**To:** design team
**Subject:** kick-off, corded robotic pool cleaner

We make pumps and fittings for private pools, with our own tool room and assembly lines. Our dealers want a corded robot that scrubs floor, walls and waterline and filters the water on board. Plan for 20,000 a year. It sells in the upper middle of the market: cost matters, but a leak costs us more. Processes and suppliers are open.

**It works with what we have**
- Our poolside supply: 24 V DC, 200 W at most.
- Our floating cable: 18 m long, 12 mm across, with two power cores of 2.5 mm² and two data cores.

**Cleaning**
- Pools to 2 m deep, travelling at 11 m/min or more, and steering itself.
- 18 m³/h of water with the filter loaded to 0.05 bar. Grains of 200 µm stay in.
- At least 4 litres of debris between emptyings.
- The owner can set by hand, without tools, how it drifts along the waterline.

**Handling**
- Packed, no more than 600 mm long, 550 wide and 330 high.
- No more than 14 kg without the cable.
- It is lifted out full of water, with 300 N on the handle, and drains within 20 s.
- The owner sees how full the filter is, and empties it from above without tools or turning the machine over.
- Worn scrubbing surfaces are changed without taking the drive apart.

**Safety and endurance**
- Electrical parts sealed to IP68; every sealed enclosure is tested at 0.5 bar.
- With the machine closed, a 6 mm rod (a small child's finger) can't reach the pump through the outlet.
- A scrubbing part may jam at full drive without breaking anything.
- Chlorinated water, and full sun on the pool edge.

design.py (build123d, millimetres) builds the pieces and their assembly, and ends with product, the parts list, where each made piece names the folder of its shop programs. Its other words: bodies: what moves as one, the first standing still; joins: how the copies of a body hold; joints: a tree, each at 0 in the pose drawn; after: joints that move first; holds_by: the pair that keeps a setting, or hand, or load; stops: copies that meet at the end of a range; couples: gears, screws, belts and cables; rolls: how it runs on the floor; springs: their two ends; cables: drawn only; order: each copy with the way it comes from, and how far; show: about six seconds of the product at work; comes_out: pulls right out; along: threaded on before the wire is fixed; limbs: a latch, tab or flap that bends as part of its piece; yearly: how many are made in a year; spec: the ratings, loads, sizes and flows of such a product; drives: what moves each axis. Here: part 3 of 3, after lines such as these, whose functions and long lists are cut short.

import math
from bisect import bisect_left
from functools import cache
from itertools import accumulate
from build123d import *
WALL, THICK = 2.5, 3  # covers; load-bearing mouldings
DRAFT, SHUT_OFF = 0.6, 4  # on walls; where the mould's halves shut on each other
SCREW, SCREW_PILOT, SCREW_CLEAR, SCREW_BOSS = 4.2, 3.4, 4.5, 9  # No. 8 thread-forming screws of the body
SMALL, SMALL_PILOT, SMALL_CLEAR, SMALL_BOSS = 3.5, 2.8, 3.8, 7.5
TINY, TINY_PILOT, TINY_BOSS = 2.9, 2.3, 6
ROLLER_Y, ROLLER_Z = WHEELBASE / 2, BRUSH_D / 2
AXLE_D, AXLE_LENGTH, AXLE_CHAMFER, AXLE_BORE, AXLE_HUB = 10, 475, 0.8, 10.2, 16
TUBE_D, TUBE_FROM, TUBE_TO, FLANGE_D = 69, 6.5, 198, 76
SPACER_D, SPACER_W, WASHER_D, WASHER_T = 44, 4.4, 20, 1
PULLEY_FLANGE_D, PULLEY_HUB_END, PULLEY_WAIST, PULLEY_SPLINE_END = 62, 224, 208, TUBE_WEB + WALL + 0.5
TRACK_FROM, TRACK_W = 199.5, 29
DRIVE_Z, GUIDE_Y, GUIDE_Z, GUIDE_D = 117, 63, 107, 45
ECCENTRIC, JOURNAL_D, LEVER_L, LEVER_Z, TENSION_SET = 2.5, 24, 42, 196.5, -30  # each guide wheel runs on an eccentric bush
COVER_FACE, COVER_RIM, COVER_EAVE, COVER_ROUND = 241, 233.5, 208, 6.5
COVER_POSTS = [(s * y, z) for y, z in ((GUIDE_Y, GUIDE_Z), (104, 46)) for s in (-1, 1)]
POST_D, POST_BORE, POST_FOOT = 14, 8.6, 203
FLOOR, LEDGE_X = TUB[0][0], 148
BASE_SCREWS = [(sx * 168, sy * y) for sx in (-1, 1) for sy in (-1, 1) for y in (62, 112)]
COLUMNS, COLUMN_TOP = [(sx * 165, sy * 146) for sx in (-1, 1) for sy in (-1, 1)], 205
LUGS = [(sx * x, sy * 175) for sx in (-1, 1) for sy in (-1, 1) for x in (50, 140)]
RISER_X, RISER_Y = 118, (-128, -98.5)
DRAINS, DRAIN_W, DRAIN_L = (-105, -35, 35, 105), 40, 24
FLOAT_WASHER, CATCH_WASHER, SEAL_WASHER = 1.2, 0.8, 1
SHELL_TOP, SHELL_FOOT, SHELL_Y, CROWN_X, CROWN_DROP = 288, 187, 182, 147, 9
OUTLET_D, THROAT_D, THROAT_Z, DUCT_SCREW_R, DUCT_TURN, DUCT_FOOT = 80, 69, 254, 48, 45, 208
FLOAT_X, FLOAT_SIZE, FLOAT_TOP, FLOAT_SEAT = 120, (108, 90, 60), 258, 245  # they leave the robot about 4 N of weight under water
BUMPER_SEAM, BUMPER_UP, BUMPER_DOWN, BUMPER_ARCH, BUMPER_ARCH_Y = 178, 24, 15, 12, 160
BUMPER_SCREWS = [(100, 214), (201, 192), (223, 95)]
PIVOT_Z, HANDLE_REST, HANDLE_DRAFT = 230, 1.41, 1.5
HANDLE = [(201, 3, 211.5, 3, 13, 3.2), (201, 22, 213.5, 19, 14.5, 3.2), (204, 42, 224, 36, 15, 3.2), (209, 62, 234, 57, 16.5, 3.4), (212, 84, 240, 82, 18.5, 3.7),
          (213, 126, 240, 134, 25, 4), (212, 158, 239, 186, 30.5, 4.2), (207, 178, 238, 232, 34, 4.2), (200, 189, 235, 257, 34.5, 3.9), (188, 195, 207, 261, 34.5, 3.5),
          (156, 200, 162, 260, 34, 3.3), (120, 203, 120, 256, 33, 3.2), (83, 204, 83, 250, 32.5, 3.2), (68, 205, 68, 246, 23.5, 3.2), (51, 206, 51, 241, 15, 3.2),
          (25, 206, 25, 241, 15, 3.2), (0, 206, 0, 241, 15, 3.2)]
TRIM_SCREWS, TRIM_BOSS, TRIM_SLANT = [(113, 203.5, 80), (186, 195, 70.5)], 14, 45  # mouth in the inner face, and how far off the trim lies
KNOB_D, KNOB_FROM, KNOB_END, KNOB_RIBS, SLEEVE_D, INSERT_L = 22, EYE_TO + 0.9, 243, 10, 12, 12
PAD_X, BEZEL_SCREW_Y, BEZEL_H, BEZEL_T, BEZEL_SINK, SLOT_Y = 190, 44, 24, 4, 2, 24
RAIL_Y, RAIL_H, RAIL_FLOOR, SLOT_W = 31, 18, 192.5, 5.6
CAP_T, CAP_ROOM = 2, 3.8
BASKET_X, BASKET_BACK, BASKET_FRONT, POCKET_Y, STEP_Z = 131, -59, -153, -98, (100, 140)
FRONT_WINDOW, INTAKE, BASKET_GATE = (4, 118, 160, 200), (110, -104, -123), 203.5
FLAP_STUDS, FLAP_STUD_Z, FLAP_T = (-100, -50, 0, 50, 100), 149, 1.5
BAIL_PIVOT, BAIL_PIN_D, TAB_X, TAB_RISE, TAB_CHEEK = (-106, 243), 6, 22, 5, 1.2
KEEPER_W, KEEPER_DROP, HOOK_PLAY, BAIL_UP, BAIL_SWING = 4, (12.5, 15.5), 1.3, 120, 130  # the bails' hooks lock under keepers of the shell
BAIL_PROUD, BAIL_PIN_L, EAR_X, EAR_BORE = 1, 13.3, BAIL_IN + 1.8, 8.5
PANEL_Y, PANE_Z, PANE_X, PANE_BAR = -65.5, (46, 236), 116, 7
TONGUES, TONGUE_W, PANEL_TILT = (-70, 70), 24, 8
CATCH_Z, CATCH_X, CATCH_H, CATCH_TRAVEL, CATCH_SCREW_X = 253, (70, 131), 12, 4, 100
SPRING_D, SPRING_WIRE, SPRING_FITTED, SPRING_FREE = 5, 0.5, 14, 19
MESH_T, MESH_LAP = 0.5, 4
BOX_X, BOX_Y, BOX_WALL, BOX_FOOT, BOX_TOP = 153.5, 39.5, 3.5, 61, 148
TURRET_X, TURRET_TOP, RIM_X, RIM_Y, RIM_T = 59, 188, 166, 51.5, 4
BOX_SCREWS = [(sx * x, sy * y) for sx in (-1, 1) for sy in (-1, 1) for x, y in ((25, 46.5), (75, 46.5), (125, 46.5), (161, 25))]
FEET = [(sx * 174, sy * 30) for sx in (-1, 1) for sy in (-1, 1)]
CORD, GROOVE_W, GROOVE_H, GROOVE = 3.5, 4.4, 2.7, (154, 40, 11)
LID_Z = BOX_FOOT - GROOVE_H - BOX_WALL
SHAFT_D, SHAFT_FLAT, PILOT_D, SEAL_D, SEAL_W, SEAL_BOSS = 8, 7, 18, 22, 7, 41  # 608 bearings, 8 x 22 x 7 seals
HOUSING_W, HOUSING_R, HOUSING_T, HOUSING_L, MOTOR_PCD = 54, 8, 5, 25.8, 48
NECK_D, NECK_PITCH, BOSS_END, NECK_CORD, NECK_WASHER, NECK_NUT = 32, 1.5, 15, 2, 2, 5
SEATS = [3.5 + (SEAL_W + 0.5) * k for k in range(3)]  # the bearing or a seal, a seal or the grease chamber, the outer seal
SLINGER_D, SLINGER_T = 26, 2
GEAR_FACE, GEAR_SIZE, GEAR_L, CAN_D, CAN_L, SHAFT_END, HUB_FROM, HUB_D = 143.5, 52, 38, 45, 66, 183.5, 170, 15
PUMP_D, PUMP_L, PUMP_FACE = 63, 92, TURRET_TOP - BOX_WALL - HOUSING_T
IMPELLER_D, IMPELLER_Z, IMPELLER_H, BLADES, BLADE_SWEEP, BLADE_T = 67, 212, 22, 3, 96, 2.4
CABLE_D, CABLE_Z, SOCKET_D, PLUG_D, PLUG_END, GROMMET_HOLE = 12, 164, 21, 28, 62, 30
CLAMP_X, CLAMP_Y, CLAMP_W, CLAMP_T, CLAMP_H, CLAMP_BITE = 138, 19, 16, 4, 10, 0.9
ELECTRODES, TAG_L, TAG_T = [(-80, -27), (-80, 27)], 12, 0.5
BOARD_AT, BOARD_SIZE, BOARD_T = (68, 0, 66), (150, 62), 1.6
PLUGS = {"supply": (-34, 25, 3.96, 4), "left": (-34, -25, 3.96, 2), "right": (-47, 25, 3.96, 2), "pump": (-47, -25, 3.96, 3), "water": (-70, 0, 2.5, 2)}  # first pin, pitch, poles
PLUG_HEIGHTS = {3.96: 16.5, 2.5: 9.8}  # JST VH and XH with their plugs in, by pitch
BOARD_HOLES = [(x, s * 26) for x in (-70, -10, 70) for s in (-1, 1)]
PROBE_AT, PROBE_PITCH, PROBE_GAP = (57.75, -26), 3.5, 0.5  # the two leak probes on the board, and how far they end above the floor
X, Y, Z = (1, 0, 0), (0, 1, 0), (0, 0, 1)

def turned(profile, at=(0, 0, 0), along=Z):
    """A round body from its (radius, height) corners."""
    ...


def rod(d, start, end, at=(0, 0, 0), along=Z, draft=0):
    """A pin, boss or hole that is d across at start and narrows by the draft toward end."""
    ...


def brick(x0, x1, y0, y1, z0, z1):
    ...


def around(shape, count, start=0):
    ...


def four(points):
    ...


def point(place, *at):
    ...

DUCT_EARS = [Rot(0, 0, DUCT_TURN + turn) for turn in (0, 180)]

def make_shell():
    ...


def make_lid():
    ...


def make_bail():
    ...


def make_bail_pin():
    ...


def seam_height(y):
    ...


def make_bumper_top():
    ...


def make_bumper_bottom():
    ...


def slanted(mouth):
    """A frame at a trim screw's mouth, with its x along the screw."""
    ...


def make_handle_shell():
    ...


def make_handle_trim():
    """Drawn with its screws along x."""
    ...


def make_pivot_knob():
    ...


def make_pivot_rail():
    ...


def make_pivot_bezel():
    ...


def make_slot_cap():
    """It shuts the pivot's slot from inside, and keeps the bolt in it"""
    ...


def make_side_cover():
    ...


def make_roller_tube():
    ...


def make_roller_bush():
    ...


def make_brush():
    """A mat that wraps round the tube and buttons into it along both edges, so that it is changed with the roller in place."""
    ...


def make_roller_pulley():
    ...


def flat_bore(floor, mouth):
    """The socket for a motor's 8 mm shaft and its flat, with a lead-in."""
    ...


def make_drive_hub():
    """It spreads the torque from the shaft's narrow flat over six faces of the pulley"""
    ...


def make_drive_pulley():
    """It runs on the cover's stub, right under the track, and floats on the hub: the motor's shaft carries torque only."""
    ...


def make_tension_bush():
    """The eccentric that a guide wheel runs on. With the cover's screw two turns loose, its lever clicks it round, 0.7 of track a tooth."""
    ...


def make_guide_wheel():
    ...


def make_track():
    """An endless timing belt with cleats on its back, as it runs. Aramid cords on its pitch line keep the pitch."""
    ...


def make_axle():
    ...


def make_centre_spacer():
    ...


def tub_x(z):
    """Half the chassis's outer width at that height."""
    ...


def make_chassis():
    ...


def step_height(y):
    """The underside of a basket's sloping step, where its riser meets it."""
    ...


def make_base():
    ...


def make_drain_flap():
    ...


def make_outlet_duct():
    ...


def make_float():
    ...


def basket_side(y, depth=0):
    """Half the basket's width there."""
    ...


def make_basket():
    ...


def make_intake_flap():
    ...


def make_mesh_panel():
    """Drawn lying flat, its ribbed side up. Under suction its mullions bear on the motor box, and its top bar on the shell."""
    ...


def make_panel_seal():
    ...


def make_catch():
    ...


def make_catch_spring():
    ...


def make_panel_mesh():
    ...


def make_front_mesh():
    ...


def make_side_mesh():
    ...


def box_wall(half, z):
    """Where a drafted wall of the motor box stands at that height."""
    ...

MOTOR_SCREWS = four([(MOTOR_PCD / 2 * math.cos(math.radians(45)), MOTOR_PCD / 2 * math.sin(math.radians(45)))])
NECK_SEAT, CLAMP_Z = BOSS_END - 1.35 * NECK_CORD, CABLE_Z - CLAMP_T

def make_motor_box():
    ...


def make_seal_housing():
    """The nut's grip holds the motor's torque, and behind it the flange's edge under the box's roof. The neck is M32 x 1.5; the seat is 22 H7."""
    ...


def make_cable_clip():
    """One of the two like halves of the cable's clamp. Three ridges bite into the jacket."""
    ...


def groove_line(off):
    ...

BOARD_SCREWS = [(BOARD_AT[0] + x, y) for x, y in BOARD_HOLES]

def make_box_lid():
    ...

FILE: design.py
def blade_sections(top, bottom, inner, outer, over=0):
    """Sections between two screw surfaces; top and bottom give their offsets from a blade's middle at hub and tip."""
    sections = []
    for k in range(7):
        t = (k / 6 - 0.5) * (1 + over)
        z = IMPELLER_Z + IMPELLER_H / 2 + t * (IMPELLER_H - 4.5)
        corners = [(inner, 0, z + bottom[0]), (outer, 0, z + bottom[1]), (outer, 0, z + top[1]), (inner, 0, z + top[0])]
        sections.append(Wire.make_polygon(corners).rotate(Axis.Z, -t * BLADE_SWEEP))
    return sections


def under_blades(inner, outer):
    """All that lies below the blades' middles, and below the ramps from the top of each blade to the foot of the next."""
    sections = blade_sections((0, 0), (-2 * IMPELLER_H,) * 2, inner, outer, over=0.02)
    ramp = Solid.make_loft([sections[-1], sections[0].rotate(Axis.Z, -360 / BLADES)])
    return around(Solid.make_loft(sections), BLADES) + around(ramp, BLADES)


PUMP_SHAFT_END = IMPELLER_Z + 14


@cache
def make_impeller():
    root, tip, top = BLADE_T * 0.7, BLADE_T * 0.4, IMPELLER_Z + IMPELLER_H
    with BuildPart() as impeller:
        add([rod(HUB_D, IMPELLER_Z, top, draft=DRAFT), *around(Solid.make_loft(blade_sections((root, tip), (-root, -tip), HUB_D / 2 - 1, IMPELLER_D / 2)), BLADES)])
        add([under & rod(HUB_D + 1, top, IMPELLER_Z, draft=DRAFT) for under in under_blades(HUB_D / 2 - 2, HUB_D)])  # under a blade the hub tapers the other way
        add([flat_bore(PUMP_SHAFT_END, IMPELLER_Z), rod(SCREW_CLEAR, IMPELLER_Z, top), rod(9.2, top, PUMP_SHAFT_END + THICK, draft=1)], mode=Mode.SUBTRACT)
    return impeller.part


@cache
def make_control_board():
    with BuildPart() as board:
        with BuildSketch():
            RectangleRounded(*BOARD_SIZE, 2)
            with Locations(*BOARD_HOLES):
                Circle(1.6, mode=Mode.SUBTRACT)
        extrude(amount=BOARD_T)
    return board.part


# ---------------------------------------------------------------- bought parts


def terminals(z, x=0):
    return [brick(x - 2, x + 2, s * 14 - 0.3, s * 14 + 0.3, z - 5, z) for s in (-1, 1)]


@cache
def make_gear_motor():
    end = -GEAR_L - CAN_L
    with BuildPart() as motor:
        with BuildSketch():
            RectangleRounded(GEAR_SIZE, GEAR_SIZE, 6)
        extrude(amount=-GEAR_L)
        add([turned([(0, end - 3), (7, end - 3), (7, end), (CAN_D / 2 - 1.5, end), (CAN_D / 2, end + 1.5), (CAN_D / 2, -GEAR_L), (0, -GEAR_L)]), rod(PILOT_D, 0, 2.5), *terminals(end)])
        add([rod(SHAFT_D + 0.1, -16, 3), *(rod(4, -9, 0, (*at, 0)) for at in MOTOR_SCREWS)], mode=Mode.SUBTRACT)
    return motor.part


def motor_shaft(start, end, flat_from, tapped=0):
    """A hard-chromed stainless shaft with a flat; tapped: the depth of the M4 hole in its end."""
    with BuildPart() as shaft:
        add(turned([(0, start), (SHAFT_D / 2, start), (SHAFT_D / 2, end - 0.7), (SHAFT_D / 2 - 0.5, end), (0, end)]))
        add(brick(SHAFT_FLAT - SHAFT_D / 2, 9, -9, 9, flat_from, end), mode=Mode.SUBTRACT)
        if tapped:
            add(rod(4, end - tapped, end), mode=Mode.SUBTRACT)
    return shaft.part


@cache
def make_gear_motor_shaft():
    return motor_shaft(-16, SHAFT_END - GEAR_FACE, HUB_FROM - GEAR_FACE)


@cache
def make_pump_motor():
    r = PUMP_D / 2
    with BuildPart() as motor:
        add(turned([(0, -PUMP_L), (r - 2, -PUMP_L), (r, 2 - PUMP_L), (r, 16 - PUMP_L), (r - 0.5, 16 - PUMP_L), (r - 0.5, -12), (r, -12), (r, -1), (r - 1, 0), (PILOT_D / 2, 0), (PILOT_D / 2, 2.5), (0, 2.5)]))
        add(terminals(-PUMP_L, -12))
        add([rod(SHAFT_D + 0.1, -80, 3), *(rod(4, -9, 0, (*at, 0)) for at in MOTOR_SCREWS)], mode=Mode.SUBTRACT)
    return motor.part


@cache
def make_pump_shaft():
    return motor_shaft(-80, PUMP_SHAFT_END - PUMP_FACE, IMPELLER_Z - PUMP_FACE - 0.5, 12)


@cache
def ring(bore, d, height):
    with BuildPart() as part:
        with BuildSketch():
            Circle(d / 2)
            Circle(bore / 2, mode=Mode.SUBTRACT)
        extrude(amount=height)
    return part.part


def make_bearing_outer():
    return ring(12.7, SEAL_D, SEAL_W)


@cache
def make_shaft_seal():
    r, big = SHAFT_D / 2, SEAL_D / 2
    with BuildPart() as seal:  # the open side, with the sprung lip, faces the water
        add(turned([(big - 0.5, 0), (big, 0.7), (big, 6.3), (big - 0.5, SEAL_W), (big - 2, SEAL_W), (big - 2, 2), (r + 2.1, 2), (r + 2.6, 5.6), (r + 1.6, 6.6), (r, 5), (r + 1.4, 2), (r, 0.7), (r, 0.3), (r + 1.5, 0)]))
    return seal.part


@cache
def make_box_gasket():
    with BuildPart() as gasket:
        with BuildSketch(Plane.YZ):
            with Locations((GROOVE[1], 0)):
                Circle(CORD / 2)
        sweep(path=groove_line(0).outer_wire())
    return gasket.part


@cache
def pan_screw(d, length, head, high, pointed=True):
    """A pan-head screw with a cross recess; its shank points to -z."""
    tip = [(0.1 * d, -length), (d / 2, 0.8 * d - length)] if pointed else [(d / 2 - 0.45, -length), (d / 2, 0.45 - length)]
    with BuildPart() as screw:
        add(turned([(0, -length), *tip, (d / 2, 0), (head / 2, 0), (head / 2, 0.55 * high), (0.32 * head, high), (0, high)]))
        with Locations((0, 0, high)):
            for turn in (0, 90):
                Box(0.5 * head, 0.11 * head, high, rotation=(0, 0, turn), mode=Mode.SUBTRACT)
    return screw.part


def tapping(d, length):
    return pan_screw(d, length, 1.9 * d, 0.83 * d)


def make_body_screw():
    return tapping(SCREW, 16)


def make_short_screw():
    return tapping(SCREW, 13)


def make_long_screw():
    return tapping(SCREW, 19)


def make_small_screw():
    return tapping(SMALL, 16)


def make_trim_screw():
    return tapping(TINY, 13)


def make_tiny_screw():
    return tapping(TINY, 9.5)


def make_machine_screw():
    return pan_screw(4, 12, 8, 3.1, False)


def make_bezel_screw():
    return pan_screw(4, 16, 8, 3.1, False)


@cache
def make_countersunk_screw():
    with BuildPart() as screw:
        add(turned([(0, -12), (1.6, -12), (2, -11.6), (2, -2.48), (4.48, 0), (0, 0)]))
        add(hexagon(2.5, -1.76, 0), mode=Mode.SUBTRACT)
    return screw.part


def make_thrust_washer():
    return ring(AXLE_D + 0.5, WASHER_D, WASHER_T)

def make_float_washer():
    return ring(5.3, 20, FLOAT_WASHER)


def make_catch_washer():
    return ring(3.2, 9, CATCH_WASHER)


def make_sealing_washer():
    return ring(4, 9, SEAL_WASHER)


@cache
def make_bail_grommet():
    bore, r, lip = BAIL_PIN_D / 2 - 0.25, EAR_BORE / 2, EAR_BORE / 2 + 1.4
    with BuildPart() as grommet:  # tight on its pin, it keeps the bail where it is put
        add(turned([(bore, -3), (r + 0.3, -3), (lip, -1.5), (r, -1.5), (r, 1.5), (lip, 1.5), (r + 0.3, 3), (bore, 3)]))
    return grommet.part


def make_socket_ring():
    return ring(SOCKET_D, 27, 1.2)  # as sold; the socket squeezes it to 1


@cache
def make_neck_ring():
    with BuildPart() as o_ring:
        Torus((NECK_D + NECK_CORD) / 2, NECK_CORD / 2)
    return o_ring.part


def make_neck_washer():
    return ring(NECK_D + 0.3, 38, NECK_WASHER)


@cache
def make_neck_nut():
    with BuildPart() as nut:
        add(hexagon(36, 0, NECK_NUT))
        add(rod(NECK_D, 0, NECK_NUT), mode=Mode.SUBTRACT)
    return nut.part


def make_seal_spacer():
    return ring(PILOT_D, SEAL_D - 0.1, SEATS[2] - SEATS[0] - SEAL_W)


def make_slinger():
    return ring(SHAFT_D - 0.4, SLINGER_D, SLINGER_T)  # as sold; the shaft stretches it


@cache
def make_leak_probe():
    tip = LID_Z + BOX_WALL + PROBE_GAP - BOARD_AT[2]
    with BuildPart() as probe:  # the end that is soldered into the board is left out
        add(turned([(0, tip), (0.5, tip), (0.5, -0.8), (1, -0.8), (1, 0), (0, 0)]))
    return probe.part


def make_bearing_inner():
    return ring(SHAFT_D, 12.5, SEAL_W)


@cache
def make_solder_tag():
    with BuildPart() as tag:
        with BuildSketch():
            Circle(4)
            Rectangle(TAG_L, 3, align=(Align.MIN, Align.CENTER))
            Circle(2.15, mode=Mode.SUBTRACT)
        extrude(amount=-TAG_T)
    return tag.part


@cache
def make_pivot_insert():
    with BuildPart() as insert:
        add(turned([(2.5, -INSERT_L), (3, -INSERT_L), (3, 0), (2.5, 0)]))
    return insert.part


def hexagon(flats, start, end):
    with BuildPart() as prism:
        with BuildSketch(Plane.XY.offset(start)):
            RegularPolygon(flats / 2, 6, major_radius=False)
        extrude(amount=end - start)
    return prism.part


@cache
def make_lock_nut():
    with BuildPart() as nut:
        add([hexagon(7, 0, 3.2), rod(6.6, 3.2, 5)])
        add(rod(4, 0, 5), mode=Mode.SUBTRACT)
    return nut.part


@cache
def make_pivot_bolt():
    with BuildPart() as bolt:
        add([turned([(0, -16), (2.1, -16), (2.5, -15.6), (2.5, 0), (6.5, 0), (6.5, 0.8), (4.5, 2.3), (0, 3)]), brick(-2.5, 2.5, -2.5, 2.5, -3.5, 0)])
    return bolt.part


@cache
def make_cable_socket():
    with BuildPart() as socket:  # its four contacts and their key are left out
        add(turned([(0, -13), (SOCKET_D / 2, -13), (SOCKET_D / 2, 1), (13.5, 1), (13.5, 4), (12, 4), (12, 14), (8.5, 14), (8.5, 4), (0, 4)]))
    return socket.part


@cache
def make_cable_plug():
    r = PLUG_D / 2
    with BuildPart() as plug:
        add(turned([(0, 4), (8.4, 4), (8.4, 14), (12, 14), (12, 5), (r, 5), (r, 24), (12, 24), (12, PLUG_END - 8), (9, PLUG_END), (CABLE_D / 2, PLUG_END), (CABLE_D / 2, 40), (0, 40)]))
    return plug.part


@cache
def make_socket_nut():
    with BuildPart() as nut:
        add(hexagon(26, -BOX_WALL - 5, -BOX_WALL))
        add(rod(SOCKET_D, -12, 0), mode=Mode.SUBTRACT)
    return nut.part


@cache
def make_grommet():
    r, lip = GROMMET_HOLE / 2, GROMMET_HOLE / 2 + 2.5
    with BuildPart() as grommet:
        add(turned([(CABLE_D / 2, -THICK - 2), (r - 0.3, -THICK - 2), (r + 1, -THICK), (r, -THICK), (r, 0), (lip, 0), (lip - 1, 2), (CABLE_D / 2, 2)]))
    return grommet.part


# ---------------------------------------------------------------- assembly

SIDES = (Location(Plane.YZ), Rot(0, 0, 180) * Location(Plane.YZ))  # left, right
ENDS = (Location(), Rot(0, 0, 180))  # front, rear
UP = Rot(180, 0, 0)
ROLLERS = [side * Pos(s * ROLLER_Y, ROLLER_Z) for side in SIDES for s in (-1, 1)]
BUSHES = [side * Pos(s * GUIDE_Y, GUIDE_Z) * Rot(0, 0, 90 + s * (TENSION_SET - 90)) for side in SIDES for s in (-1, 1)]
GUIDES = [at * Pos(ECCENTRIC, 0) for at in BUSHES]
DRIVES = [side * Pos(0, DRIVE_Z) * Rot(0, 0, 180) for side in SIDES]
MOTORS = [*(at * Pos(0, 0, GEAR_FACE) for at in DRIVES), Pos(0, 0, PUMP_FACE)]
PIVOTS = [side * Pos(0, PIVOT_Z) for side in SIDES]
HANDLE_HALVES = [Pos(0, 0, PIVOT_Z) * Rot(HANDLE_REST, 0, 0) * Rot(0, a, 0) for a in (0, 180)]
PANELS = [end * Pos(0, PANEL_Y) * Rot(-90, 0, 0) for end in ENDS]
CATCHES = [panel * Pos(0, -CATCH_Z) * Rot(0, 0, a) for panel in PANELS for a in (0, 180)]
SOCKET = Pos(box_wall(TURRET_X, CABLE_Z), 0, CABLE_Z) * Rot(0, 90 - DRAFT, 0)
PIVOT_WALL = tub_x(PIVOT_Z - 4) - THICK
CAPS = [at * Pos(0, 0, tub_x(PIVOT_Z) - THICK - 0.01) * Rot(180 + DRAFT, 0, 0) for at in PIVOTS]
SPRING_SEAT = (CATCH_X[0] - SPRING_FITTED, 0, SPRING_D / 2 + 0.1)

if __name__ == "__main__":
    assembly = Compound(children=[
        Location() * make_chassis(),  # Chassis-1
        Location() * make_base(),  # Base-1
        *[Pos(*at, FLOOR - THICK) * UP * make_body_screw() for at in BASE_SCREWS],  # Base screw
        *[Pos(x, 0, FLOOR - THICK) * make_drain_flap() for x in DRAINS],  # Drain flap
        Location() * make_shell(),  # Shell-1
        *[Pos(*at, COLUMN_TOP - WALL) * UP * make_short_screw() for at in COLUMNS],  # Shell screw
        Location() * make_outlet_duct(),  # Outlet duct-1
        *[at * Pos(DUCT_SCREW_R, 0, THROAT_Z - THICK) * UP * make_body_screw() for at in DUCT_EARS],  # Duct screw
        *[end * Pos(FLOAT_X, 0, FLOAT_TOP) * make_float() for end in ENDS],  # Float
        *[end * Pos(FLOAT_X, 0, FLOAT_SEAT) * UP * make_float_washer() for end in ENDS],  # Float washer
        *[end * Pos(FLOAT_X, 0, FLOAT_SEAT - FLOAT_WASHER) * UP * make_body_screw() for end in ENDS],  # Float screw
        Location() * make_bumper_top(),  # Bumper top-1
        Location() * make_bumper_bottom(),  # Bumper bottom-1
        *[Pos(x, y, seam_height(y) - THICK) * UP * make_small_screw() for x, y in four(BUMPER_SCREWS)],  # Bumper screw
        *[Pos(*at, BUMPER_SEAM) * make_body_screw() for at in LUGS],  # Lug screw
        *[half * make_handle_shell() for half in HANDLE_HALVES],  # Handle shell
        *[half * Rot(0, 0, TRIM_SLANT) * make_handle_trim() for half in HANDLE_HALVES],  # Handle trim
        *[half * slanted((x, y)) * Pos(reach - TRIM_BOSS - 2, 0) * Rot(0, -90, 0) * make_trim_screw() for half in HANDLE_HALVES for x, y, reach in TRIM_SCREWS],  # Trim screw
        *[at * make_pivot_bezel() for at in PIVOTS],  # Pivot bezel
        *[at * Pos(s * BEZEL_SCREW_Y, 0, PAD_X + BEZEL_T - BEZEL_SINK) * make_bezel_screw() for at in PIVOTS for s in (-1, 1)],  # Bezel screw
        *[at * make_slot_cap() for at in CAPS],  # Slot cap
        *[at * Pos(s * BEZEL_SCREW_Y, 0, PIVOT_WALL - CAP_T) * UP * make_lock_nut() for at in PIVOTS for s in (-1, 1)],  # Bezel nut
        *[at * make_pivot_rail() for at in PIVOTS],  # Pivot rail
        *[at * make_pivot_knob() for at in PIVOTS],  # Pivot knob
        *[at * Pos(0, 0, RAIL_FLOOR) * UP * make_pivot_insert() for at in PIVOTS],  # Pivot insert
        *[at * Pos(0, 0, PIVOT_WALL) * UP * make_pivot_bolt() for at in PIVOTS],  # Pivot bolt
        *[side * make_side_cover() for side in SIDES],  # Side cover
        *[side * Pos(*at, POST_FOOT + WALL) * make_body_screw() for side in SIDES for at in COVER_POSTS],  # Cover screw
        *[at * make_axle() for at in ROLLERS[:2]],  # Axle
        *[at * make_centre_spacer() for at in ROLLERS[:2]],  # Centre spacer
        *[at * Pos(0, 0, SPACER_W / 2 + 0.1) * make_thrust_washer() for at in ROLLERS],  # Inner washer
        *[at * Pos(0, 0, PULLEY_HUB_END + 0.1) * make_thrust_washer() for at in ROLLERS],  # Outer washer
        *[at * make_roller_tube() for at in ROLLERS],  # Roller tube
        *[at * make_brush() for at in ROLLERS],  # Brush
        *[at * make_roller_bush() for at in ROLLERS],  # Roller bush
        *[at * make_roller_pulley() for at in ROLLERS],  # Roller pulley
        *[side * make_track() for side in SIDES],  # Track
        *[at * make_tension_bush() for at in BUSHES],  # Tension bush
        *[at * make_guide_wheel() for at in GUIDES],  # Guide wheel
        *[at * make_drive_hub() for at in DRIVES],  # Drive hub
        *[at * make_drive_pulley() for at in DRIVES],  # Drive pulley
        Location() * make_motor_box(),  # Motor box-1
        Location() * make_box_lid(),  # Box lid-1
        Pos(0, 0, BOX_FOOT - GROOVE_H / 2) * make_box_gasket(),  # Box gasket-1
        *[Pos(*at, LID_Z) * UP * make_small_screw() for at in BOX_SCREWS],  # Box screw
        *[Pos(*at, LID_Z + BOX_WALL) * make_body_screw() for at in FEET],  # Foot screw
        Pos(*BOARD_AT) * make_control_board(),  # Control board-1
        *[Pos(*at, BOARD_AT[2] + BOARD_T) * make_tiny_screw() for at in BOARD_SCREWS],  # Board screw
        *[Pos(*BOARD_AT) * Pos(*PROBE_AT) * Pos(s * PROBE_PITCH / 2, 0) * make_leak_probe() for s in (-1, 1)],  # Leak probe
        *[at * make_gear_motor() for at in MOTORS[:2]],  # Gear motor
        *[at * make_gear_motor_shaft() for at in MOTORS[:2]],  # Gear motor shaft
        MOTORS[2] * make_pump_motor(),  # Pump motor-1
        MOTORS[2] * make_pump_shaft(),  # Pump shaft-1
        *[at * make_seal_housing() for at in MOTORS],  # Seal housing
        *[at * Pos(*screw, HOUSING_T - 0.02) * make_countersunk_screw() for at in MOTORS for screw in MOTOR_SCREWS],  # Motor screw
        *[at * Pos(0, 0, SEATS[0]) * make_bearing_outer() for at in MOTORS[:2]],  # Bearing outer ring
        *[at * Pos(0, 0, SEATS[0]) * make_bearing_inner() for at in MOTORS[:2]],  # Bearing inner ring
        *[at * Pos(0, 0, z) * make_shaft_seal() for at, seats in zip(MOTORS, (SEATS[1:], SEATS[1:], SEATS[::2])) for z in seats],  # Shaft seal
        MOTORS[2] * Pos(0, 0, SEATS[0] + SEAL_W) * make_seal_spacer(),  # Seal spacer-1
        MOTORS[2] * Pos(0, 0, HOUSING_L + 1) * make_slinger(),  # Slinger-1
        *[at * Pos(0, 0, (NECK_SEAT + BOSS_END) / 2) * make_neck_ring() for at in MOTORS],  # Neck ring
        *[at * Pos(0, 0, BOSS_END) * make_neck_washer() for at in MOTORS],  # Neck washer
        *[at * Pos(0, 0, BOSS_END + NECK_WASHER) * make_neck_nut() for at in MOTORS],  # Neck nut
        Location() * make_impeller(),  # Impeller-1
        Pos(0, 0, PUMP_SHAFT_END + THICK) * make_machine_screw(),  # Impeller screw-1
        *[Pos(*at, BOX_TOP) * make_sealing_washer() for at in ELECTRODES],  # Sealing washer
        *[Pos(*at, BOX_TOP + SEAL_WASHER) * make_machine_screw() for at in ELECTRODES],  # Water electrode
        *[Pos(*at, BOX_TOP - BOX_WALL) * make_solder_tag() for at in ELECTRODES],  # Solder tag
        *[Pos(*at, BOX_TOP - BOX_WALL - TAG_T) * UP * make_lock_nut() for at in ELECTRODES],  # Electrode nut
        SOCKET * make_socket_ring(),  # Socket ring-1
        SOCKET * make_cable_socket(),  # Cable socket-1
        SOCKET * make_socket_nut(),  # Socket nut-1
        SOCKET * make_cable_plug(),  # Cable plug-1
        *[Pos(CLAMP_X, 0, CABLE_Z) * turn * make_cable_clip() for turn in (UP, Location())],  # Cable clip
        *[Pos(CLAMP_X, s * CLAMP_Y, CABLE_Z + CLAMP_T) * make_long_screw() for s in (-1, 1)],  # Clip screw
        Pos(tub_x(CABLE_Z), 0, CABLE_Z) * Rot(0, 90 + DRAFT, 0) * make_grommet(),  # Grommet-1
        *[end * make_basket() for end in ENDS],  # Basket
        *[end * make_lid() for end in ENDS],  # Lid
        *[end * make_intake_flap() for end in ENDS],  # Intake flap
        *[end * Pos(0, BASKET_FRONT + WALL, sum(FRONT_WINDOW[2:]) / 2) * Rot(-90, 0, 0) * make_front_mesh() for end in ENDS],  # Front mesh
        *[end * Pos(s * basket_side(0, WALL), 0) * Rot(0, 0, -s * DRAFT) * Pos(-MESH_T * (s > 0), 0) * SIDES[0] * make_side_mesh() for end in ENDS for s in (1, -1)],  # Side mesh
        *[end * make_bail() for end in ENDS],  # Bail
        *[end * Pos(s * basket_side(BAIL_PIVOT[0] - 5, WALL), *BAIL_PIVOT) * Rot(0, s * 90, 0) * make_bail_pin() for end in ENDS for s in (1, -1)],  # Bail pin
        *[end * Pos(s * EAR_X, *BAIL_PIVOT) * Rot(0, s * 90, 0) * make_bail_grommet() for end in ENDS for s in (1, -1)],  # Bail grommet
        *[at * make_mesh_panel() for at in PANELS],  # Mesh panel
        *[at * make_panel_seal() for at in PANELS],  # Panel seal
        *[at * Pos(0, -sum(PANE_Z) / 2, -WALL - MESH_T) * make_panel_mesh() for at in PANELS],  # Panel mesh
        *[at * make_catch() for at in CATCHES],  # Catch
        *[at * Pos(*SPRING_SEAT) * Rot(0, 90, 0) * make_catch_spring() for at in CATCHES],  # Catch spring
        *[at * Pos(CATCH_SCREW_X, 0, WALL + 0.4) * make_catch_washer() for at in CATCHES],  # Catch washer
        *[at * Pos(CATCH_SCREW_X, 0, WALL + 0.4 + CATCH_WASHER) * make_tiny_screw() for at in CATCHES],  # Catch screw
    ])


# ---------------------------------------------------------------- product

MINUS_X, MINUS_Y, DOWN = (-1, 0, 0), (0, -1, 0), (0, 0, -1)
SIDE_NAMES, END_NAMES = ("left", "right"), ("front", "rear")
CORNERS = ("front left", "rear left", "rear right", "front right")
CATCH_NAMES = [f"{end} catch {k}" for end in END_NAMES for k in (1, 2)]
WHITE, BLACK, GREY, CREAM = "#f1f0ea plastic", "#1f1f1f plastic", "#4a4a48 plastic", "#e4e6dc plastic"
ACETAL = "acetal (POM)"


def way(place, direction=Z):
    return tuple(round(v, 5) for v in (place * Pos(*direction)).position - place.position)


def copies(name, first, last=None):
    """Copies 1 to first, or first to last."""
    return [f"{name}-{k}" for k in (range(first, last + 1) if last else range(1, first + 1))]


def put(what, direction=None, travel=30, **more):
    return {"put": [what] if isinstance(what, str) else what, **({"from": direction, "travel": travel} if direction else {}), **more}


def made(material, finish, *names):
    return {name: {"folder": name.lower().replace(" ", "_"), "material": material, "finish": finish} for name in names}


def bought(what, material, finish, *names, **more):
    return {name: {"bought": what, "material": material, "finish": finish, **more} for name in names}


def stainless(what, *names, **more):
    return bought(what, "stainless steel 316", "stainless steel", *names, **more)


def thread(male, d, pitch, start, end, at=(0, 0)):
    return {"male": male, "d": d, "pitch": pitch, "from": (*at, start), "to": (*at, end)}


def wire(d, colour, points):
    """A cable through these points; it leaves and arrives along its first and last stretch."""
    ways = [Vector(b) - Vector(a) for a, b in zip([points[0], *points[:-1]], [*points[1:], points[-1]])]
    ways[1], ways[-2] = ways[0], ways[-1]
    return {"d": d, "finish": f"{colour} plastic", "through": [["frame", at, tuple(round(v, 3) for v in run.normalized())] for at, run in zip(points, ways)]}


def plug(name, pole):
    """From a pad of the board up through its plug."""
    x, y, pitch, _ = PLUGS[name]
    return [(BOARD_AT[0] + x + pole * pitch, y, BOARD_AT[2] + BOARD_T + rise) for rise in (0, PLUG_HEIGHTS[pitch])]


GEAR_MOTOR = "brushed DC gear motor wound for 22 V, 20 W with thermal cut-out, 70:1 gearbox, 43 rpm, 2.5 N m, hard-chromed stainless 8 mm shaft"
PUMP_MOTOR = "brushed DC motor 63ZYT wound for 22 V, 90 W with thermal cut-out, 2800 rpm, 0.3 N m, ball bearings, hard-chromed stainless 8 mm shaft"
SOCKET_SET, PLUG_SET = "panel socket SP21, 4 poles, 30 A, keyed, IP68", "cable plug SP21, 4 poles, 30 A, keyed, IP68, for 12 mm cable"
GEAR_TAG, PUMP_TAG = GEAR_FACE - GEAR_L - CAN_L - 3, PUMP_FACE - PUMP_L - 3
GEAR_LEADS = ((0, "red", DRIVE_Z - 14), (1, "black", DRIVE_Z + 14))
SOCKET_BACK = box_wall(TURRET_X, CABLE_Z) - 13
PANEL_HINGE = (0, PANEL_Y + WALL / 2, FLOOR + WALL)


def motor_steps(k):
    """A motor with its housing and seals, which are packed with grease."""
    out, motor = way(MOTORS[k - 1]), ["Pump motor-1", "Pump shaft-1"] if k == 3 else [f"Gear motor-{k}", f"Gear motor shaft-{k}"]
    inner, outer = copies("Shaft seal", 2 * k - 1, 2 * k)
    stack = [inner, "Seal spacer-1", outer] if k == 3 else [[f"Bearing outer ring-{k}", f"Bearing inner ring-{k}"], inner, outer]
    return [put(f"Seal housing-{k}"), *(put(part, out) for part in stack), put(motor, tuple(-Vector(out)), 50), put(copies("Motor screw", 4 * k - 3, 4 * k), out, 55)]


def motor_unit_steps():
    def neck(k):
        return [put(f"Neck {part}-{k}", way(MOTORS[k - 1]), 40) for part in ("ring", "washer", "nut")]

    steps = [*({"group": f"motor {k}", "steps": motor_steps(k)} for k in (1, 2, 3)), put("Motor box-1"),
             *(put(name, path=[way(SOCKET, (0, 0, 18)), (0, 0, 50)]) for name in ("Socket ring-1", "Cable socket-1")), put("Socket nut-1", path=[way(SOCKET, (0, 0, -14)), (0, 0, -125)])]
    for k in (1, 2):
        steps += [put(f"@motor {k}", path=[way(MOTORS[k - 1], (0, 0, -37)), (0, 0, -100)]), *neck(k)]
    steps += [put(copies("Sealing washer", 2), Z, 60), put(copies("Water electrode", 2), Z, 70), put(copies("Solder tag", 2), DOWN, 90), put(copies("Electrode nut", 2), DOWN, 90)]
    return steps + [put("@motor 3", DOWN, 185), *neck(3), put("Slinger-1", Z),
                    {"group": "board", "steps": [put("Control board-1"), put(copies("Leak probe", 2), DOWN)]},
                    {"group": "box lid", "steps": [put("Box lid-1"), put("Box gasket-1", Z), put("@board", Z), put(copies("Board screw", len(BOARD_HOLES)), Z)]},
                    put("@box lid", DOWN), put(copies("Box screw", len(BOX_SCREWS)), DOWN), put("Drive hub-1", X), put("Drive hub-2", MINUS_X), put("Impeller-1", Z), put("Impeller screw-1", Z)]


def axle_steps(k, rollers):
    steps = [put(f"Axle-{k}"), put(f"Centre spacer-{k}", X, 245)]
    for n, out in zip(rollers, (X, MINUS_X)):
        back = (-out[0], 0, 0)
        steps += [put(f"Inner washer-{n}", out, 245),
                  {"group": f"roller {n}", "steps": [put(f"Roller tube-{n}"), put(f"Roller bush-{n}", back), put(f"Roller pulley-{n}", out), put(f"Brush-{n}", in_place="wound")]},
                  put(f"@roller {n}", out, 245), put(f"Outer washer-{n}", out)]
    return steps


def basket_steps(k):
    end, pair = ENDS[k - 1], (2 * k - 1, 2 * k)
    back, inward = way(end, (0, 100, 0)), [way(end, MINUS_X), way(end, X)]
    steps = [put(f"Basket-{k}"), put(f"Intake flap-{k}", path=[way(end, (0, 6, 0)), (0, 0, 12), back]), put(f"Front mesh-{k}", path=[back]),
             *(put(f"Side mesh-{n}", path=[tuple(Vector(run) * 20), back]) for n, run in zip(pair, inward)),
             {"group": f"panel {k}", "steps": [put(f"Mesh panel-{k}"), put(f"Panel mesh-{k}", way(end, MINUS_Y)), put(f"Panel seal-{k}", in_place="wound")]},
             put(f"@panel {k}", turn={"at": point(end, *PANEL_HINGE), "axis": way(end, MINUS_X), "angle": PANEL_TILT}, path=[(0, 0, 6), back]),
             *(put(f"Catch-{n}", path=[tuple(Vector(run) * CATCH_TRAVEL), back]) for n, run in zip(pair, inward)),
             *(put(copies(name, *pair), path=[back]) for name in ("Catch spring", "Catch washer", "Catch screw"))]
    return [{"group": f"basket {k}", "steps": steps}, put(f"@basket {k}", Z, 275),
            {"group": f"bail {k}", "steps": [put(f"Bail-{k}"), *(put(f"Bail grommet-{n}", run, 12) for n, run in zip(pair, inward))]},
            put(f"@bail {k}", Z, 70, turn={"at": point(end, 0, *BAIL_PIVOT), "axis": way(end, MINUS_X), "angle": BAIL_UP}),
            *(put(f"Bail pin-{n}", path=[tuple(Vector(run) * 40), (0, 0, 60)]) for n, run in zip(pair, inward)), put(f"Lid-{k}", Z, 90)]


def assembly_steps():
    handle = [put("Handle shell-1"), put("Handle shell-2", tuple(-Vector(way(HANDLE_HALVES[0]))), 45)]
    for k, half in enumerate(HANDLE_HALVES, 1):
        out = Vector(way(half * Rot(0, 0, TRIM_SLANT), X))
        handle += [put(f"Handle trim-{k}", tuple(out), 80), put(copies("Trim screw", 2 * k - 1, 2 * k), tuple(-out), 90)]
    steps = [{"group": "motor unit", "steps": motor_unit_steps()},
             {"group": "base", "steps": [put("Base-1"), put(copies("Drain flap", 4), DOWN)]},
             {"group": "bumper", "steps": [put("Bumper bottom-1"), put("Bumper top-1", Z), put(copies("Bumper screw", 12), DOWN, 45)]},
             {"group": "handle", "steps": handle},
             {"group": "shell", "steps": [put("Shell-1"), put("Outlet duct-1", DOWN, 90), put(copies("Duct screw", 2), DOWN, 100), *(put(copies(name, 2), DOWN, 100) for name in ("Float", "Float washer", "Float screw"))]},
             {"group": "front axle", "steps": axle_steps(1, (1, 4))}, {"group": "rear axle", "steps": axle_steps(2, (2, 3))},
             put("Chassis-1"), put("@base", DOWN, 120), put(copies("Base screw", 8), DOWN), put("@motor unit", Z, 215), put(copies("Foot screw", 4), Z, 220),
             # The finished cable comes in plug first through the chassis's wall; its grommet is slit, and wraps round it.
             put("Cable plug-1", path=[way(SOCKET, (0, 0, 12)), (150, 0, 0)]), *(put(name, Z, 110) for name in (*copies("Cable clip", 2), copies("Clip screw", 2))), put("Grommet-1", X),
             put("@bumper", Z, 100), put(copies("Lug screw", 8), Z, 100)]
    for k, out in enumerate((X, MINUS_X), 1):
        steps += [put(f"Pivot bezel-{k}", out, 60), put(copies("Bezel screw", 2 * k - 1, 2 * k), out, 70), put(f"Pivot rail-{k}", out, 60), put(f"Drive pulley-{k}", out, 80),
                  {"group": f"knob {k}", "steps": [put(f"Pivot knob-{k}"), put(f"Pivot insert-{k}", (-out[0], 0, 0))]}]
    steps.append(put("@handle", path=[way(HANDLE_HALVES[0], (0, 0, 80))]))
    for k, out in enumerate((X, MINUS_X), 1):
        steps += [*(put(part, path=[(-20 * out[0], 0, 0), (0, 0, 60)]) for part in (f"Pivot bolt-{k}", f"Slot cap-{k}", copies("Bezel nut", 2 * k - 1, 2 * k))), put(f"@knob {k}", out, 60)]
    # Chassis and rollers lie in one jig. Without its guide wheels a track has 40 of slack, and goes over the pulleys' flanges.
    # The wheels go on with their bushes turned slack, then the cover; last, the bushes set the track to 50 N and the upper screws are tightened.
    steps += [put("@shell", Z, 120), put(copies("Shell screw", 4), DOWN, 215), put("@front axle", MINUS_Y, 120), put("@rear axle", Y, 120)]
    for k, out in enumerate((X, MINUS_X), 1):
        pair = (2 * k - 1, 2 * k)
        steps += [put(copies("Tension bush", *pair), out, 60), put(f"Track-{k}", in_place="wound"), put(copies("Guide wheel", *pair), out, 60),
                  put(f"Side cover-{k}", out, 60), put(copies("Cover screw", 4 * k - 3, 4 * k), out, 70)]
    return steps + basket_steps(1) + basket_steps(2)


def hinge(name, on, place, axis=X, **more):
    return {"name": name, "type": "hinge", "on": on, "moves": name, "at": place, "axis": axis, **more}


product = {
    "name": "Robotic pool cleaner",
    "yearly": 20000,
    "pieces": {
        **made("ABS", BLACK, "Chassis", "Base", "Slot cap"),
        **made("ASA", WHITE, "Shell", "Outlet duct", "Handle shell"),
        **made("PP", "#2b2b2b plastic", "Bumper top", "Bumper bottom"),
        **made("ASA", GREY, "Side cover", "Bail", "Handle trim", "Pivot bezel"),
        **made("PC", "#3f88c0 translucent plastic", "Lid"),
        **made("ABS", CREAM, "Basket", "Mesh panel", "Roller tube", "Bail pin", "Tension bush"),
        **made(ACETAL, WHITE, "Pivot knob", "Pivot rail", "Roller bush", "Roller pulley", "Drive pulley", "Guide wheel", "Centre spacer", "Catch"),
        **made("TPE", "#857c88 plastic", "Brush"),
        **bought("endless PU timing belt T10 x 1040 x 29, aramid cords, cleats every 20", "TPU", "#3a3a30 plastic", "Track", grams=150),
        **made("TPE", "#c9cdcd plastic", "Intake flap"),
        **made("rubber EPDM", "black rubber", "Drain flap"),
        **made("foam", "white", "Float"),
        **made("fabric", "white", "Panel mesh", "Front mesh", "Side mesh"),  # woven polyester
        **made("PBT-GF30", BLACK, "Motor box", "Box lid", "Cable clip"),
        "Seal housing": {"folder": "seal_housing", "material": "aluminium 6061-T6", "finish": "dark grey anodised aluminium", "threads": [thread(True, NECK_D, NECK_PITCH, HOUSING_L, BOSS_END + 0.5)]},
        **made("PA6-GF30", BLACK, "Impeller"),
        **made("stainless steel 316", "stainless steel", "Axle"),
        **made("sintered stainless steel", "stainless steel", "Drive hub"),
        **made("stainless steel 304", "stainless steel", "Catch spring"),
        **made("FR4", "green", "Control board"),
        **stainless("TAPPING 4.2x16", "Base screw", "Duct screw", "Float screw", "Lug screw", "Cover screw", "Foot screw"),
        **stainless("TAPPING 4.2x13", "Shell screw"),
        **stainless("TAPPING 4.2x19", "Clip screw"),
        **stainless("TAPPING 3.5x16", "Bumper screw", "Box screw"),
        **stainless("TAPPING 2.9x13", "Trim screw"),
        **stainless("TAPPING 2.9x9.5", "Board screw", "Catch screw"),
        **stainless("ISO7045 M4x12", "Impeller screw", "Water electrode"),
        **stainless("ISO7045 M4x16", "Bezel screw"),
        **stainless("ISO10642 M4x12", "Motor screw"),  # they and the impeller's screw carry a thread-locking patch
        **stainless("ISO10511 M4", "Bezel nut", "Electrode nut"),
        **bought("rubber grommet 8.5 x 5.5 x 3, EPDM", "rubber EPDM", "black rubber", "Bail grommet", grams=0.35),
        **stainless("carriage bolt M5 x 16, DIN 603, A4", "Pivot bolt", grams=3.9, threads=[thread(True, 5, 0.8, -16, -4.3)]),
        **stainless("penny washer M5, 20 x 1.2, A4", "Float washer", grams=2.8),
        **stainless("large washer ISO7093 M3, 9 x 0.8, A4", "Catch washer", grams=0.35),
        **stainless("bonded sealing washer M4, 9 x 1, A4 and EPDM", "Sealing washer", grams=0.3),
        **bought("acetal thrust washer 10.5 x 20 x 1", ACETAL, WHITE, "Inner washer", "Outer washer", grams=0.3),
        **bought("tinned solder tag for M4, 16 x 8 x 0.5", "brass", "tin", "Solder tag", grams=0.2),
        "Pivot insert": {"bought": f"INSERT M5x{INSERT_L}"},
        **{name: {"bought": "BEARING 608"} for name in ("Bearing outer ring", "Bearing inner ring")},
        **bought("rotary shaft seal 8 x 22 x 7, type AS, 0.5 bar, FKM, stainless spring", "rubber FKM", "black rubber", "Shaft seal", grams=4),
        **bought("O-ring 238 x 3.5, EPDM", "rubber EPDM", "black rubber", "Box gasket", grams=9),
        **bought("O-ring 32 x 2, EPDM", "rubber EPDM", "black rubber", "Neck ring", grams=0.4),
        **bought("washer DIN 7603 A 32 x 38 x 2, aluminium", "aluminium 3003-H14", "aluminium", "Neck washer", grams=1.7),
        **bought("lock nut M32 x 1.5, anodised aluminium", "aluminium 6061-T6", "aluminium", "Neck nut", grams=4.5, threads=[thread(False, NECK_D, NECK_PITCH, 0, NECK_NUT)]),
        **bought("acetal spacer 18 x 21.9 x 8", ACETAL, WHITE, "Seal spacer", grams=1.4),
        **bought("rubber shaft slinger 26 x 2 for an 8 mm shaft, EPDM", "rubber EPDM", "black rubber", "Slinger", grams=1.1),
        **bought("self-adhesive closed-cell EPDM sponge strip 5 x 3, 980 long", "foam", "light grey", "Panel seal", grams=2.5),
        **bought("slit rubber grommet 30 x 12 x 3, EPDM", "rubber EPDM", "black rubber", "Grommet", grams=5.5),
        **bought("solder pin 1 x 7.2 with collar, gold-plated", "brass", "gold", "Leak probe", grams=0.06),
        **bought(SOCKET_SET, "PA6", BLACK, "Cable socket", grams=14, threads=[thread(True, SOCKET_D, 1, 1, -13), thread(True, 24, 1.5, 14, 4)]),
        **bought(SOCKET_SET, "PA6", BLACK, "Socket nut", grams=1.5, threads=[thread(False, SOCKET_D, 1, -BOX_WALL, -BOX_WALL - 5)]),
        **bought(SOCKET_SET, "rubber EPDM", "black rubber", "Socket ring", grams=0.3),
        **bought(PLUG_SET, "PA6", BLACK, "Cable plug", grams=30, threads=[thread(False, 24, 1.5, 5, 14)]),
        **bought(GEAR_MOTOR, "steel", "zinc steel", "Gear motor", grams=830, threads=[thread(False, 4, 0.7, 0, -9, at) for at in MOTOR_SCREWS]),
        **stainless(GEAR_MOTOR, "Gear motor shaft", grams=20),
        **bought(PUMP_MOTOR, "steel", "black paint", "Pump motor", grams=1260, threads=[thread(False, 4, 0.7, 0, -9, at) for at in MOTOR_SCREWS]),
        **stainless(PUMP_MOTOR, "Pump shaft", grams=45, threads=[thread(False, 4, 0.7, PUMP_SHAFT_END - PUMP_FACE, PUMP_SHAFT_END - PUMP_FACE - 12)]),
    },
    "bodies": {
        "frame": ["Chassis-1"],
        **{f"{side} drive": [f"{name}-{k}" for name in ("Gear motor shaft", "Bearing inner ring", "Drive hub", "Drive pulley")] for k, side in enumerate(SIDE_NAMES, 1)},
        **{f"{corner} roller": [f"{name}-{k}" for name in ("Roller tube", "Brush", "Roller bush", "Roller pulley")] for k, corner in enumerate(CORNERS, 1)},
        **{f"{corner} guide": [f"Guide wheel-{k}"] for k, corner in enumerate(CORNERS, 1)},
        "pump": ["Pump shaft-1", "Slinger-1", "Impeller-1", "Impeller screw-1"],
        "handle": [*copies("Handle shell", 2), *copies("Handle trim", 2), *copies("Trim screw", 4)],
        **{f"{end} basket": [*(f"{name}-{k}" for name in ("Basket", "Lid", "Intake flap", "Front mesh")), *(copy for name in ("Side mesh", "Bail pin") for copy in copies(name, 2 * k - 1, 2 * k))] for k, end in enumerate(END_NAMES, 1)},
        **{f"{end} bail": [f"Bail-{k}", *copies("Bail grommet", 2 * k - 1, 2 * k)] for k, end in enumerate(END_NAMES, 1)},
        **{f"{end} panel": [f"Mesh panel-{k}", f"Panel mesh-{k}", f"Panel seal-{k}", *(copy for name in ("Catch spring", "Catch washer", "Catch screw") for copy in copies(name, 2 * k - 1, 2 * k))] for k, end in enumerate(END_NAMES, 1)},
        **{name: [f"Catch-{k}"] for k, name in enumerate(CATCH_NAMES, 1)},
    },
    "joins": [
        ["Handle shell-1", "Handle shell-2", "glue"],  # solvent cement fuses the stepped joint round each air chamber; the handle is then tested under water
        *[[flap, "Base-1", "snap"] for flap in copies("Drain flap", 4)],
        *[[f"Shaft seal-{k}", f"Seal housing-{(k + 1) // 2}", "press"] for k in range(1, 7)],
        *[[f"Bearing outer ring-{k}", f"Seal housing-{k}", "press"] for k in (1, 2)],  # only a push fit, shut in by the seals
        ["Slinger-1", "Pump shaft-1", "press"],
        *[[pin, "Control board-1", "solder"] for pin in copies("Leak probe", 2)],
        *[[f"Brush-{k}", f"Roller tube-{k}", "snap"] for k in range(1, 5)],
        *[[f"Panel seal-{k}", f"Mesh panel-{k}", "glue"] for k in (1, 2)],
        ["Grommet-1", "Chassis-1", "snap"],
        *[[f"Bail grommet-{k}", f"Bail-{(k + 1) // 2}", "snap"] for k in range(1, 5)],
        *[[f"Roller bush-{k}", f"Roller tube-{k}", "snap"] for k in range(1, 5)],
        *[[f"Roller pulley-{k}", f"Roller tube-{k}", "press"] for k in range(1, 5)],  # a push fit: the splines drive it, and the side cover keeps it in
        *[[f"Pivot insert-{k}", f"Pivot knob-{k}", "overmould"] for k in (1, 2)],
        *[[f"{name}-{k}", f"Basket-{k}", "snap"] for k in (1, 2) for name in ("Lid", "Intake flap")],
        # Only the ABS melts, and sets in the weave of each mesh
        *[[f"Front mesh-{k}", f"Basket-{k}", "weld"] for k in (1, 2)],
        *[[f"Panel mesh-{k}", f"Mesh panel-{k}", "weld"] for k in (1, 2)],
        *[[f"{name}-{k}", f"Basket-{(k + 1) // 2}", join] for k in range(1, 5) for name, join in (("Side mesh", "weld"), ("Bail pin", "glue"))],
    ],

    "joints": [
        *[hinge(f"{side} drive", "frame", point(at, 0, 0, GEAR_FACE)) for side, at in zip(SIDE_NAMES, DRIVES)],
        *[hinge(f"{corner} roller", "frame", point(at, 0, 0, TUBE_TO / 2)) for corner, at in zip(CORNERS, ROLLERS)],
        *[hinge(f"{corner} guide", "frame", point(at, 0, 0, TRACK_FROM + TRACK_W / 2)) for corner, at in zip(CORNERS, GUIDES)],
        hinge("pump", "frame", (0, 0, PUMP_FACE), Z),
        hinge("handle", "frame", (0, 0, PIVOT_Z), range=[0, 180 - 2 * HANDLE_REST], holds_by="hand"),
        *[{"name": f"{end} basket", "type": "slide", "on": "frame", "moves": f"{end} basket", "at": point(at, 0, BASKET_BACK, STEP_Z[0]), "axis": Z, "range": [0, 270], "comes_out": True, "holds_by": "hand", "after": {f"{end} bail": BAIL_UP}} for end, at in zip(END_NAMES, ENDS)],
        *[hinge(f"{end} bail", f"{end} basket", point(at, 0, *BAIL_PIVOT), way(at, MINUS_X), range=[0, BAIL_SWING], holds_by=[f"Bail grommet-{2 * k}", f"Bail pin-{2 * k}"]) for k, (end, at) in enumerate(zip(END_NAMES, ENDS), 1)],
        *[hinge(f"{end} panel", f"{end} basket", point(at, *PANEL_HINGE), way(at, MINUS_X), range=[0, PANEL_TILT], holds_by=[f"Catch-{2 * k + 1}", f"Basket-{k + 1}"], lifts_off=True,
                after={f"{end} bail": BAIL_UP, f"{end} basket": 270, f"{end} catch 1": CATCH_TRAVEL, f"{end} catch 2": CATCH_TRAVEL}) for k, (end, at) in enumerate(zip(END_NAMES, ENDS))],
        *[{"name": name, "type": "slide", "on": f"{name.split()[0]} panel", "moves": name, "at": point(at, CATCH_SCREW_X, 0, WALL / 2), "axis": way(at, MINUS_X), "range": [0, CATCH_TRAVEL]} for name, at in zip(CATCH_NAMES, CATCHES)],
    ],
    "stops": [
        *[{"joint": "handle", "at": at, "between": [f"Handle shell-{k}", "Bumper top-1"]} for at, k in ((0, 2), (180 - 2 * HANDLE_REST, 1))],
        *[{"joint": f"{end} basket", "at": 0, "between": [f"Basket-{k}", "Base-1"]} for k, end in enumerate(END_NAMES, 1)],
        *[{"joint": f"{end} bail", "at": 0, "between": [f"Bail-{k}", "Shell-1"]} for k, end in enumerate(END_NAMES, 1)],
        *[{"joint": name, "at": at, "between": [f"Catch-{k}", f"Mesh panel-{(k + 1) // 2}"]} for k, name in enumerate(CATCH_NAMES, 1) for at in (0, CATCH_TRAVEL)],
    ],
    "couples": [
        *[{"follows": f"{corner} roller", "drive": f"{SIDE_NAMES[k // 2]} drive", "between": [f"Roller pulley-{k + 1}", f"Drive pulley-{k // 2 + 1}"], "belt": f"Track-{k // 2 + 1}"} for k, corner in enumerate(CORNERS)],
        *[{"follows": f"{corner} guide", "drive": f"{SIDE_NAMES[k // 2]} drive", "between": [f"Guide wheel-{k + 1}", f"Drive pulley-{k // 2 + 1}"], "belt": f"Track-{k // 2 + 1}", "crossed": True} for k, corner in enumerate(CORNERS)],
    ],
    "drives": [
        *[{"joint": f"{side} drive", "by": [f"Gear motor-{k}", f"Gear motor shaft-{k}"], "rated": 2.5, "peak": 6, "speed": 43 * 6} for k, side in enumerate(SIDE_NAMES, 1)],
        {"joint": "pump", "by": ["Pump motor-1", "Pump shaft-1"], "rated": 0.3, "peak": 0.4, "speed": 2800 * 6},
    ],
    "rolls": {"along": MINUS_Y, "wheels": [[f"{corner} roller", f"Brush-{k}"] for k, corner in enumerate(CORNERS, 1)], "driven_by": "front left roller"},
    "springs": [{"copy": f"Catch spring-{k}", "from": [f"{name.split()[0]} panel", point(at, *SPRING_SEAT)], "to": [name, point(at, CATCH_X[0], *SPRING_SEAT[1:])]} for k, (name, at) in enumerate(zip(CATCH_NAMES, CATCHES), 1)],
    "limbs": [
        *[{"name": f"{end} intake", "of": f"Intake flap-{k}", "box": [(-BASKET_X, BASKET_FRONT + 8, STEP_Z[0]), (BASKET_X, POCKET_Y + 1, STEP_Z[1] + 5)],
           "at": point(at, 0, BASKET_FRONT + 8, step_height(BASKET_FRONT + 8) + 4), "axis": way(at, X), "range": [0, 40]} for k, (end, at) in enumerate(zip(END_NAMES, ENDS), 1)],
        *[{"name": f"drain {k}", "of": f"Drain flap-{k}", "box": [(-DRAIN_W, -DRAIN_L, -FLAP_T - 1), (DRAIN_W, DRAIN_L / 2 + 2, 1)], 
           "at": (x, DRAIN_L / 2 + 2, FLOOR - THICK - FLAP_T / 2), "axis": X, "range": [0, 25]} for k, x in enumerate(DRAINS, 1)],
    ],
    # Rails: 24 V DC from the 200 W poolside supply through the floating cable, its plug and socket to J1 and fuse F1 (10 A); 3.3 V, 0.1 A from the board's converter.
    # The cable's power cores are 2.5 mm2 and lose 1.9 V at 7.5 A, so the motors are wound for 22 V; the supply stays at 24 V (180 W at most).
    # Pump motor: 22 V, 5.1 A (soft start, 6.8 A limit), MOSFET Q1, plug J4. Left and right gear motors: 22 V, 1.0 A (2.1 A limit), bridges U3 and U4, plugs J2 and J3.
    # The controller holds the sum of the three shunts to 7.5 A: the pump starts before the drives, and is throttled to 3.3 A while both are at their limit.
    # Water electrodes: 3.3 V input on J5. The leak probes hang from TP1 and TP2 to the box's floor; when water joins them, the supply is told to switch off.
    # The inertial sensor, the shunts, the pump shunt's amplifier and the bus's TVS array are on the board; the pump's plug has a dead third pole, so that it fits no drive's socket.
    # Each motor has a thermal cut-out of its own.
    # The cable's two thin cores carry RS-485. The supply's key stops the robot by cutting the 24 V; there are no brakes or encoders.
    # The cable is 18 m long, and each lead in the box has a loop of 80 to let the lid come off; all are drawn short
    "cables": [
        wire(CABLE_D, "#3f7fe0", [point(SOCKET, 0, 0, 40), point(SOCKET, 0, 0, PLUG_END), (CLAMP_X, 0, CABLE_Z), (tub_x(CABLE_Z), 0, CABLE_Z), (COVER_FACE + 4, 0, CABLE_Z),
                                  (305, 0, 155), (365, 0, 112), (398, 0, 42), (450, 0, CABLE_D / 2), (480, 0, CABLE_D / 2)]),
        *[wire(d, colour, [*plug("supply", pole), (35 + 2.6 * pole, 29, 105), (35 + 2.6 * pole, 27, 135), (35 + 1.2 * pole, 16, CABLE_Z - 5 + 2.6 * pole), (SOCKET_BACK - 3, 0, CABLE_Z - 3.6 + 2.5 * pole), (SOCKET_BACK, 0, CABLE_Z - 3.6 + 2.5 * pole)])
          for pole, (d, colour) in enumerate(((2.6, "red"), (2.6, "black"), (1.4, "yellow"), (1.4, "white")))],
        *[wire(1.6, colour, [*plug("left", pole), (35 + 4 * pole, -23 - 2 * pole, z - 7 - 7 * pole), (GEAR_TAG, -12, z), (GEAR_TAG, -2, z)]) for pole, colour, z in GEAR_LEADS],
        *[wire(1.6, colour, [*plug("right", pole), (16 + 2 * pole, 30.5, 95 + 5 * pole), (0, PUMP_D / 2 + 2, 99 + 12 * pole), (-24, 28, z - 2 - 8 * pole), (-GEAR_TAG, 12, z), (-GEAR_TAG, 2, z)])
          for pole, colour, z in GEAR_LEADS],
        *[wire(2.2, colour, [*plug("pump", pole), *bends, (-4, y, PUMP_TAG), (-10, y, PUMP_TAG)])
          for pole, colour, bends, y in ((0, "red", [(26, -22, 94), (32, -12, 94), (31, -1, 84), (16, 2, 80)], -14), (2, "black", [(32, -21, 93), (36, -12, 93), (35, 7, 79), (14, 15, 82)], 14))],
        *[wire(1.2, "blue", [*plug("water", pole), (-12, y / 4, 82), (-50, y, 86), (x + TAG_L - 2, y, 108), (x + TAG_L - 2, y, 130), (x + TAG_L - 2, y, BOX_TOP - BOX_WALL - TAG_T)]) for pole, (x, y) in enumerate(ELECTRODES)],
    ],
    "order": assembly_steps(),
    "show": [
        {"move": {"handle": 90 - HANDLE_REST, "pump": 720}, "seconds": 1},
        {"move": {"left drive": 420, "right drive": 420, "pump": 3600}, "seconds": 1.8, "steady": True},
        {"move": {"left drive": 0, "right drive": 0, "pump": 6480}, "seconds": 1.8, "steady": True},
        {"move": {"handle": 0, "front bail": BAIL_UP}, "seconds": 0.8},
        {"move": {"front basket": 200}, "seconds": 0.9},
    ],
    "spec": {"grams": 12500, "volts": 24, "watts": 200, "ip": 68,
             "loads": [{"on": "Handle shell-1", "newtons": 300, "way": way(HANDLE_HALVES[0], Y), "at": point(HANDLE_HALVES[0], 0, HANDLE[-1][1], 2)},  # lifted out full of water
                       {"joint": "left drive", "newton_metres": 6}, {"in": "Motor box-1", "bar": 0.5}],  # a jammed brush; the leak test
             "flows": [{"of": "water", "bar": 0.05, "in": point(at, 0, sum(RISER_Y) / 2, FLOOR), "out": (0, 0, SHELL_TOP - 7), "open": {f"{end} intake": 40}} for end, at in zip(END_NAMES, ENDS)]},
}
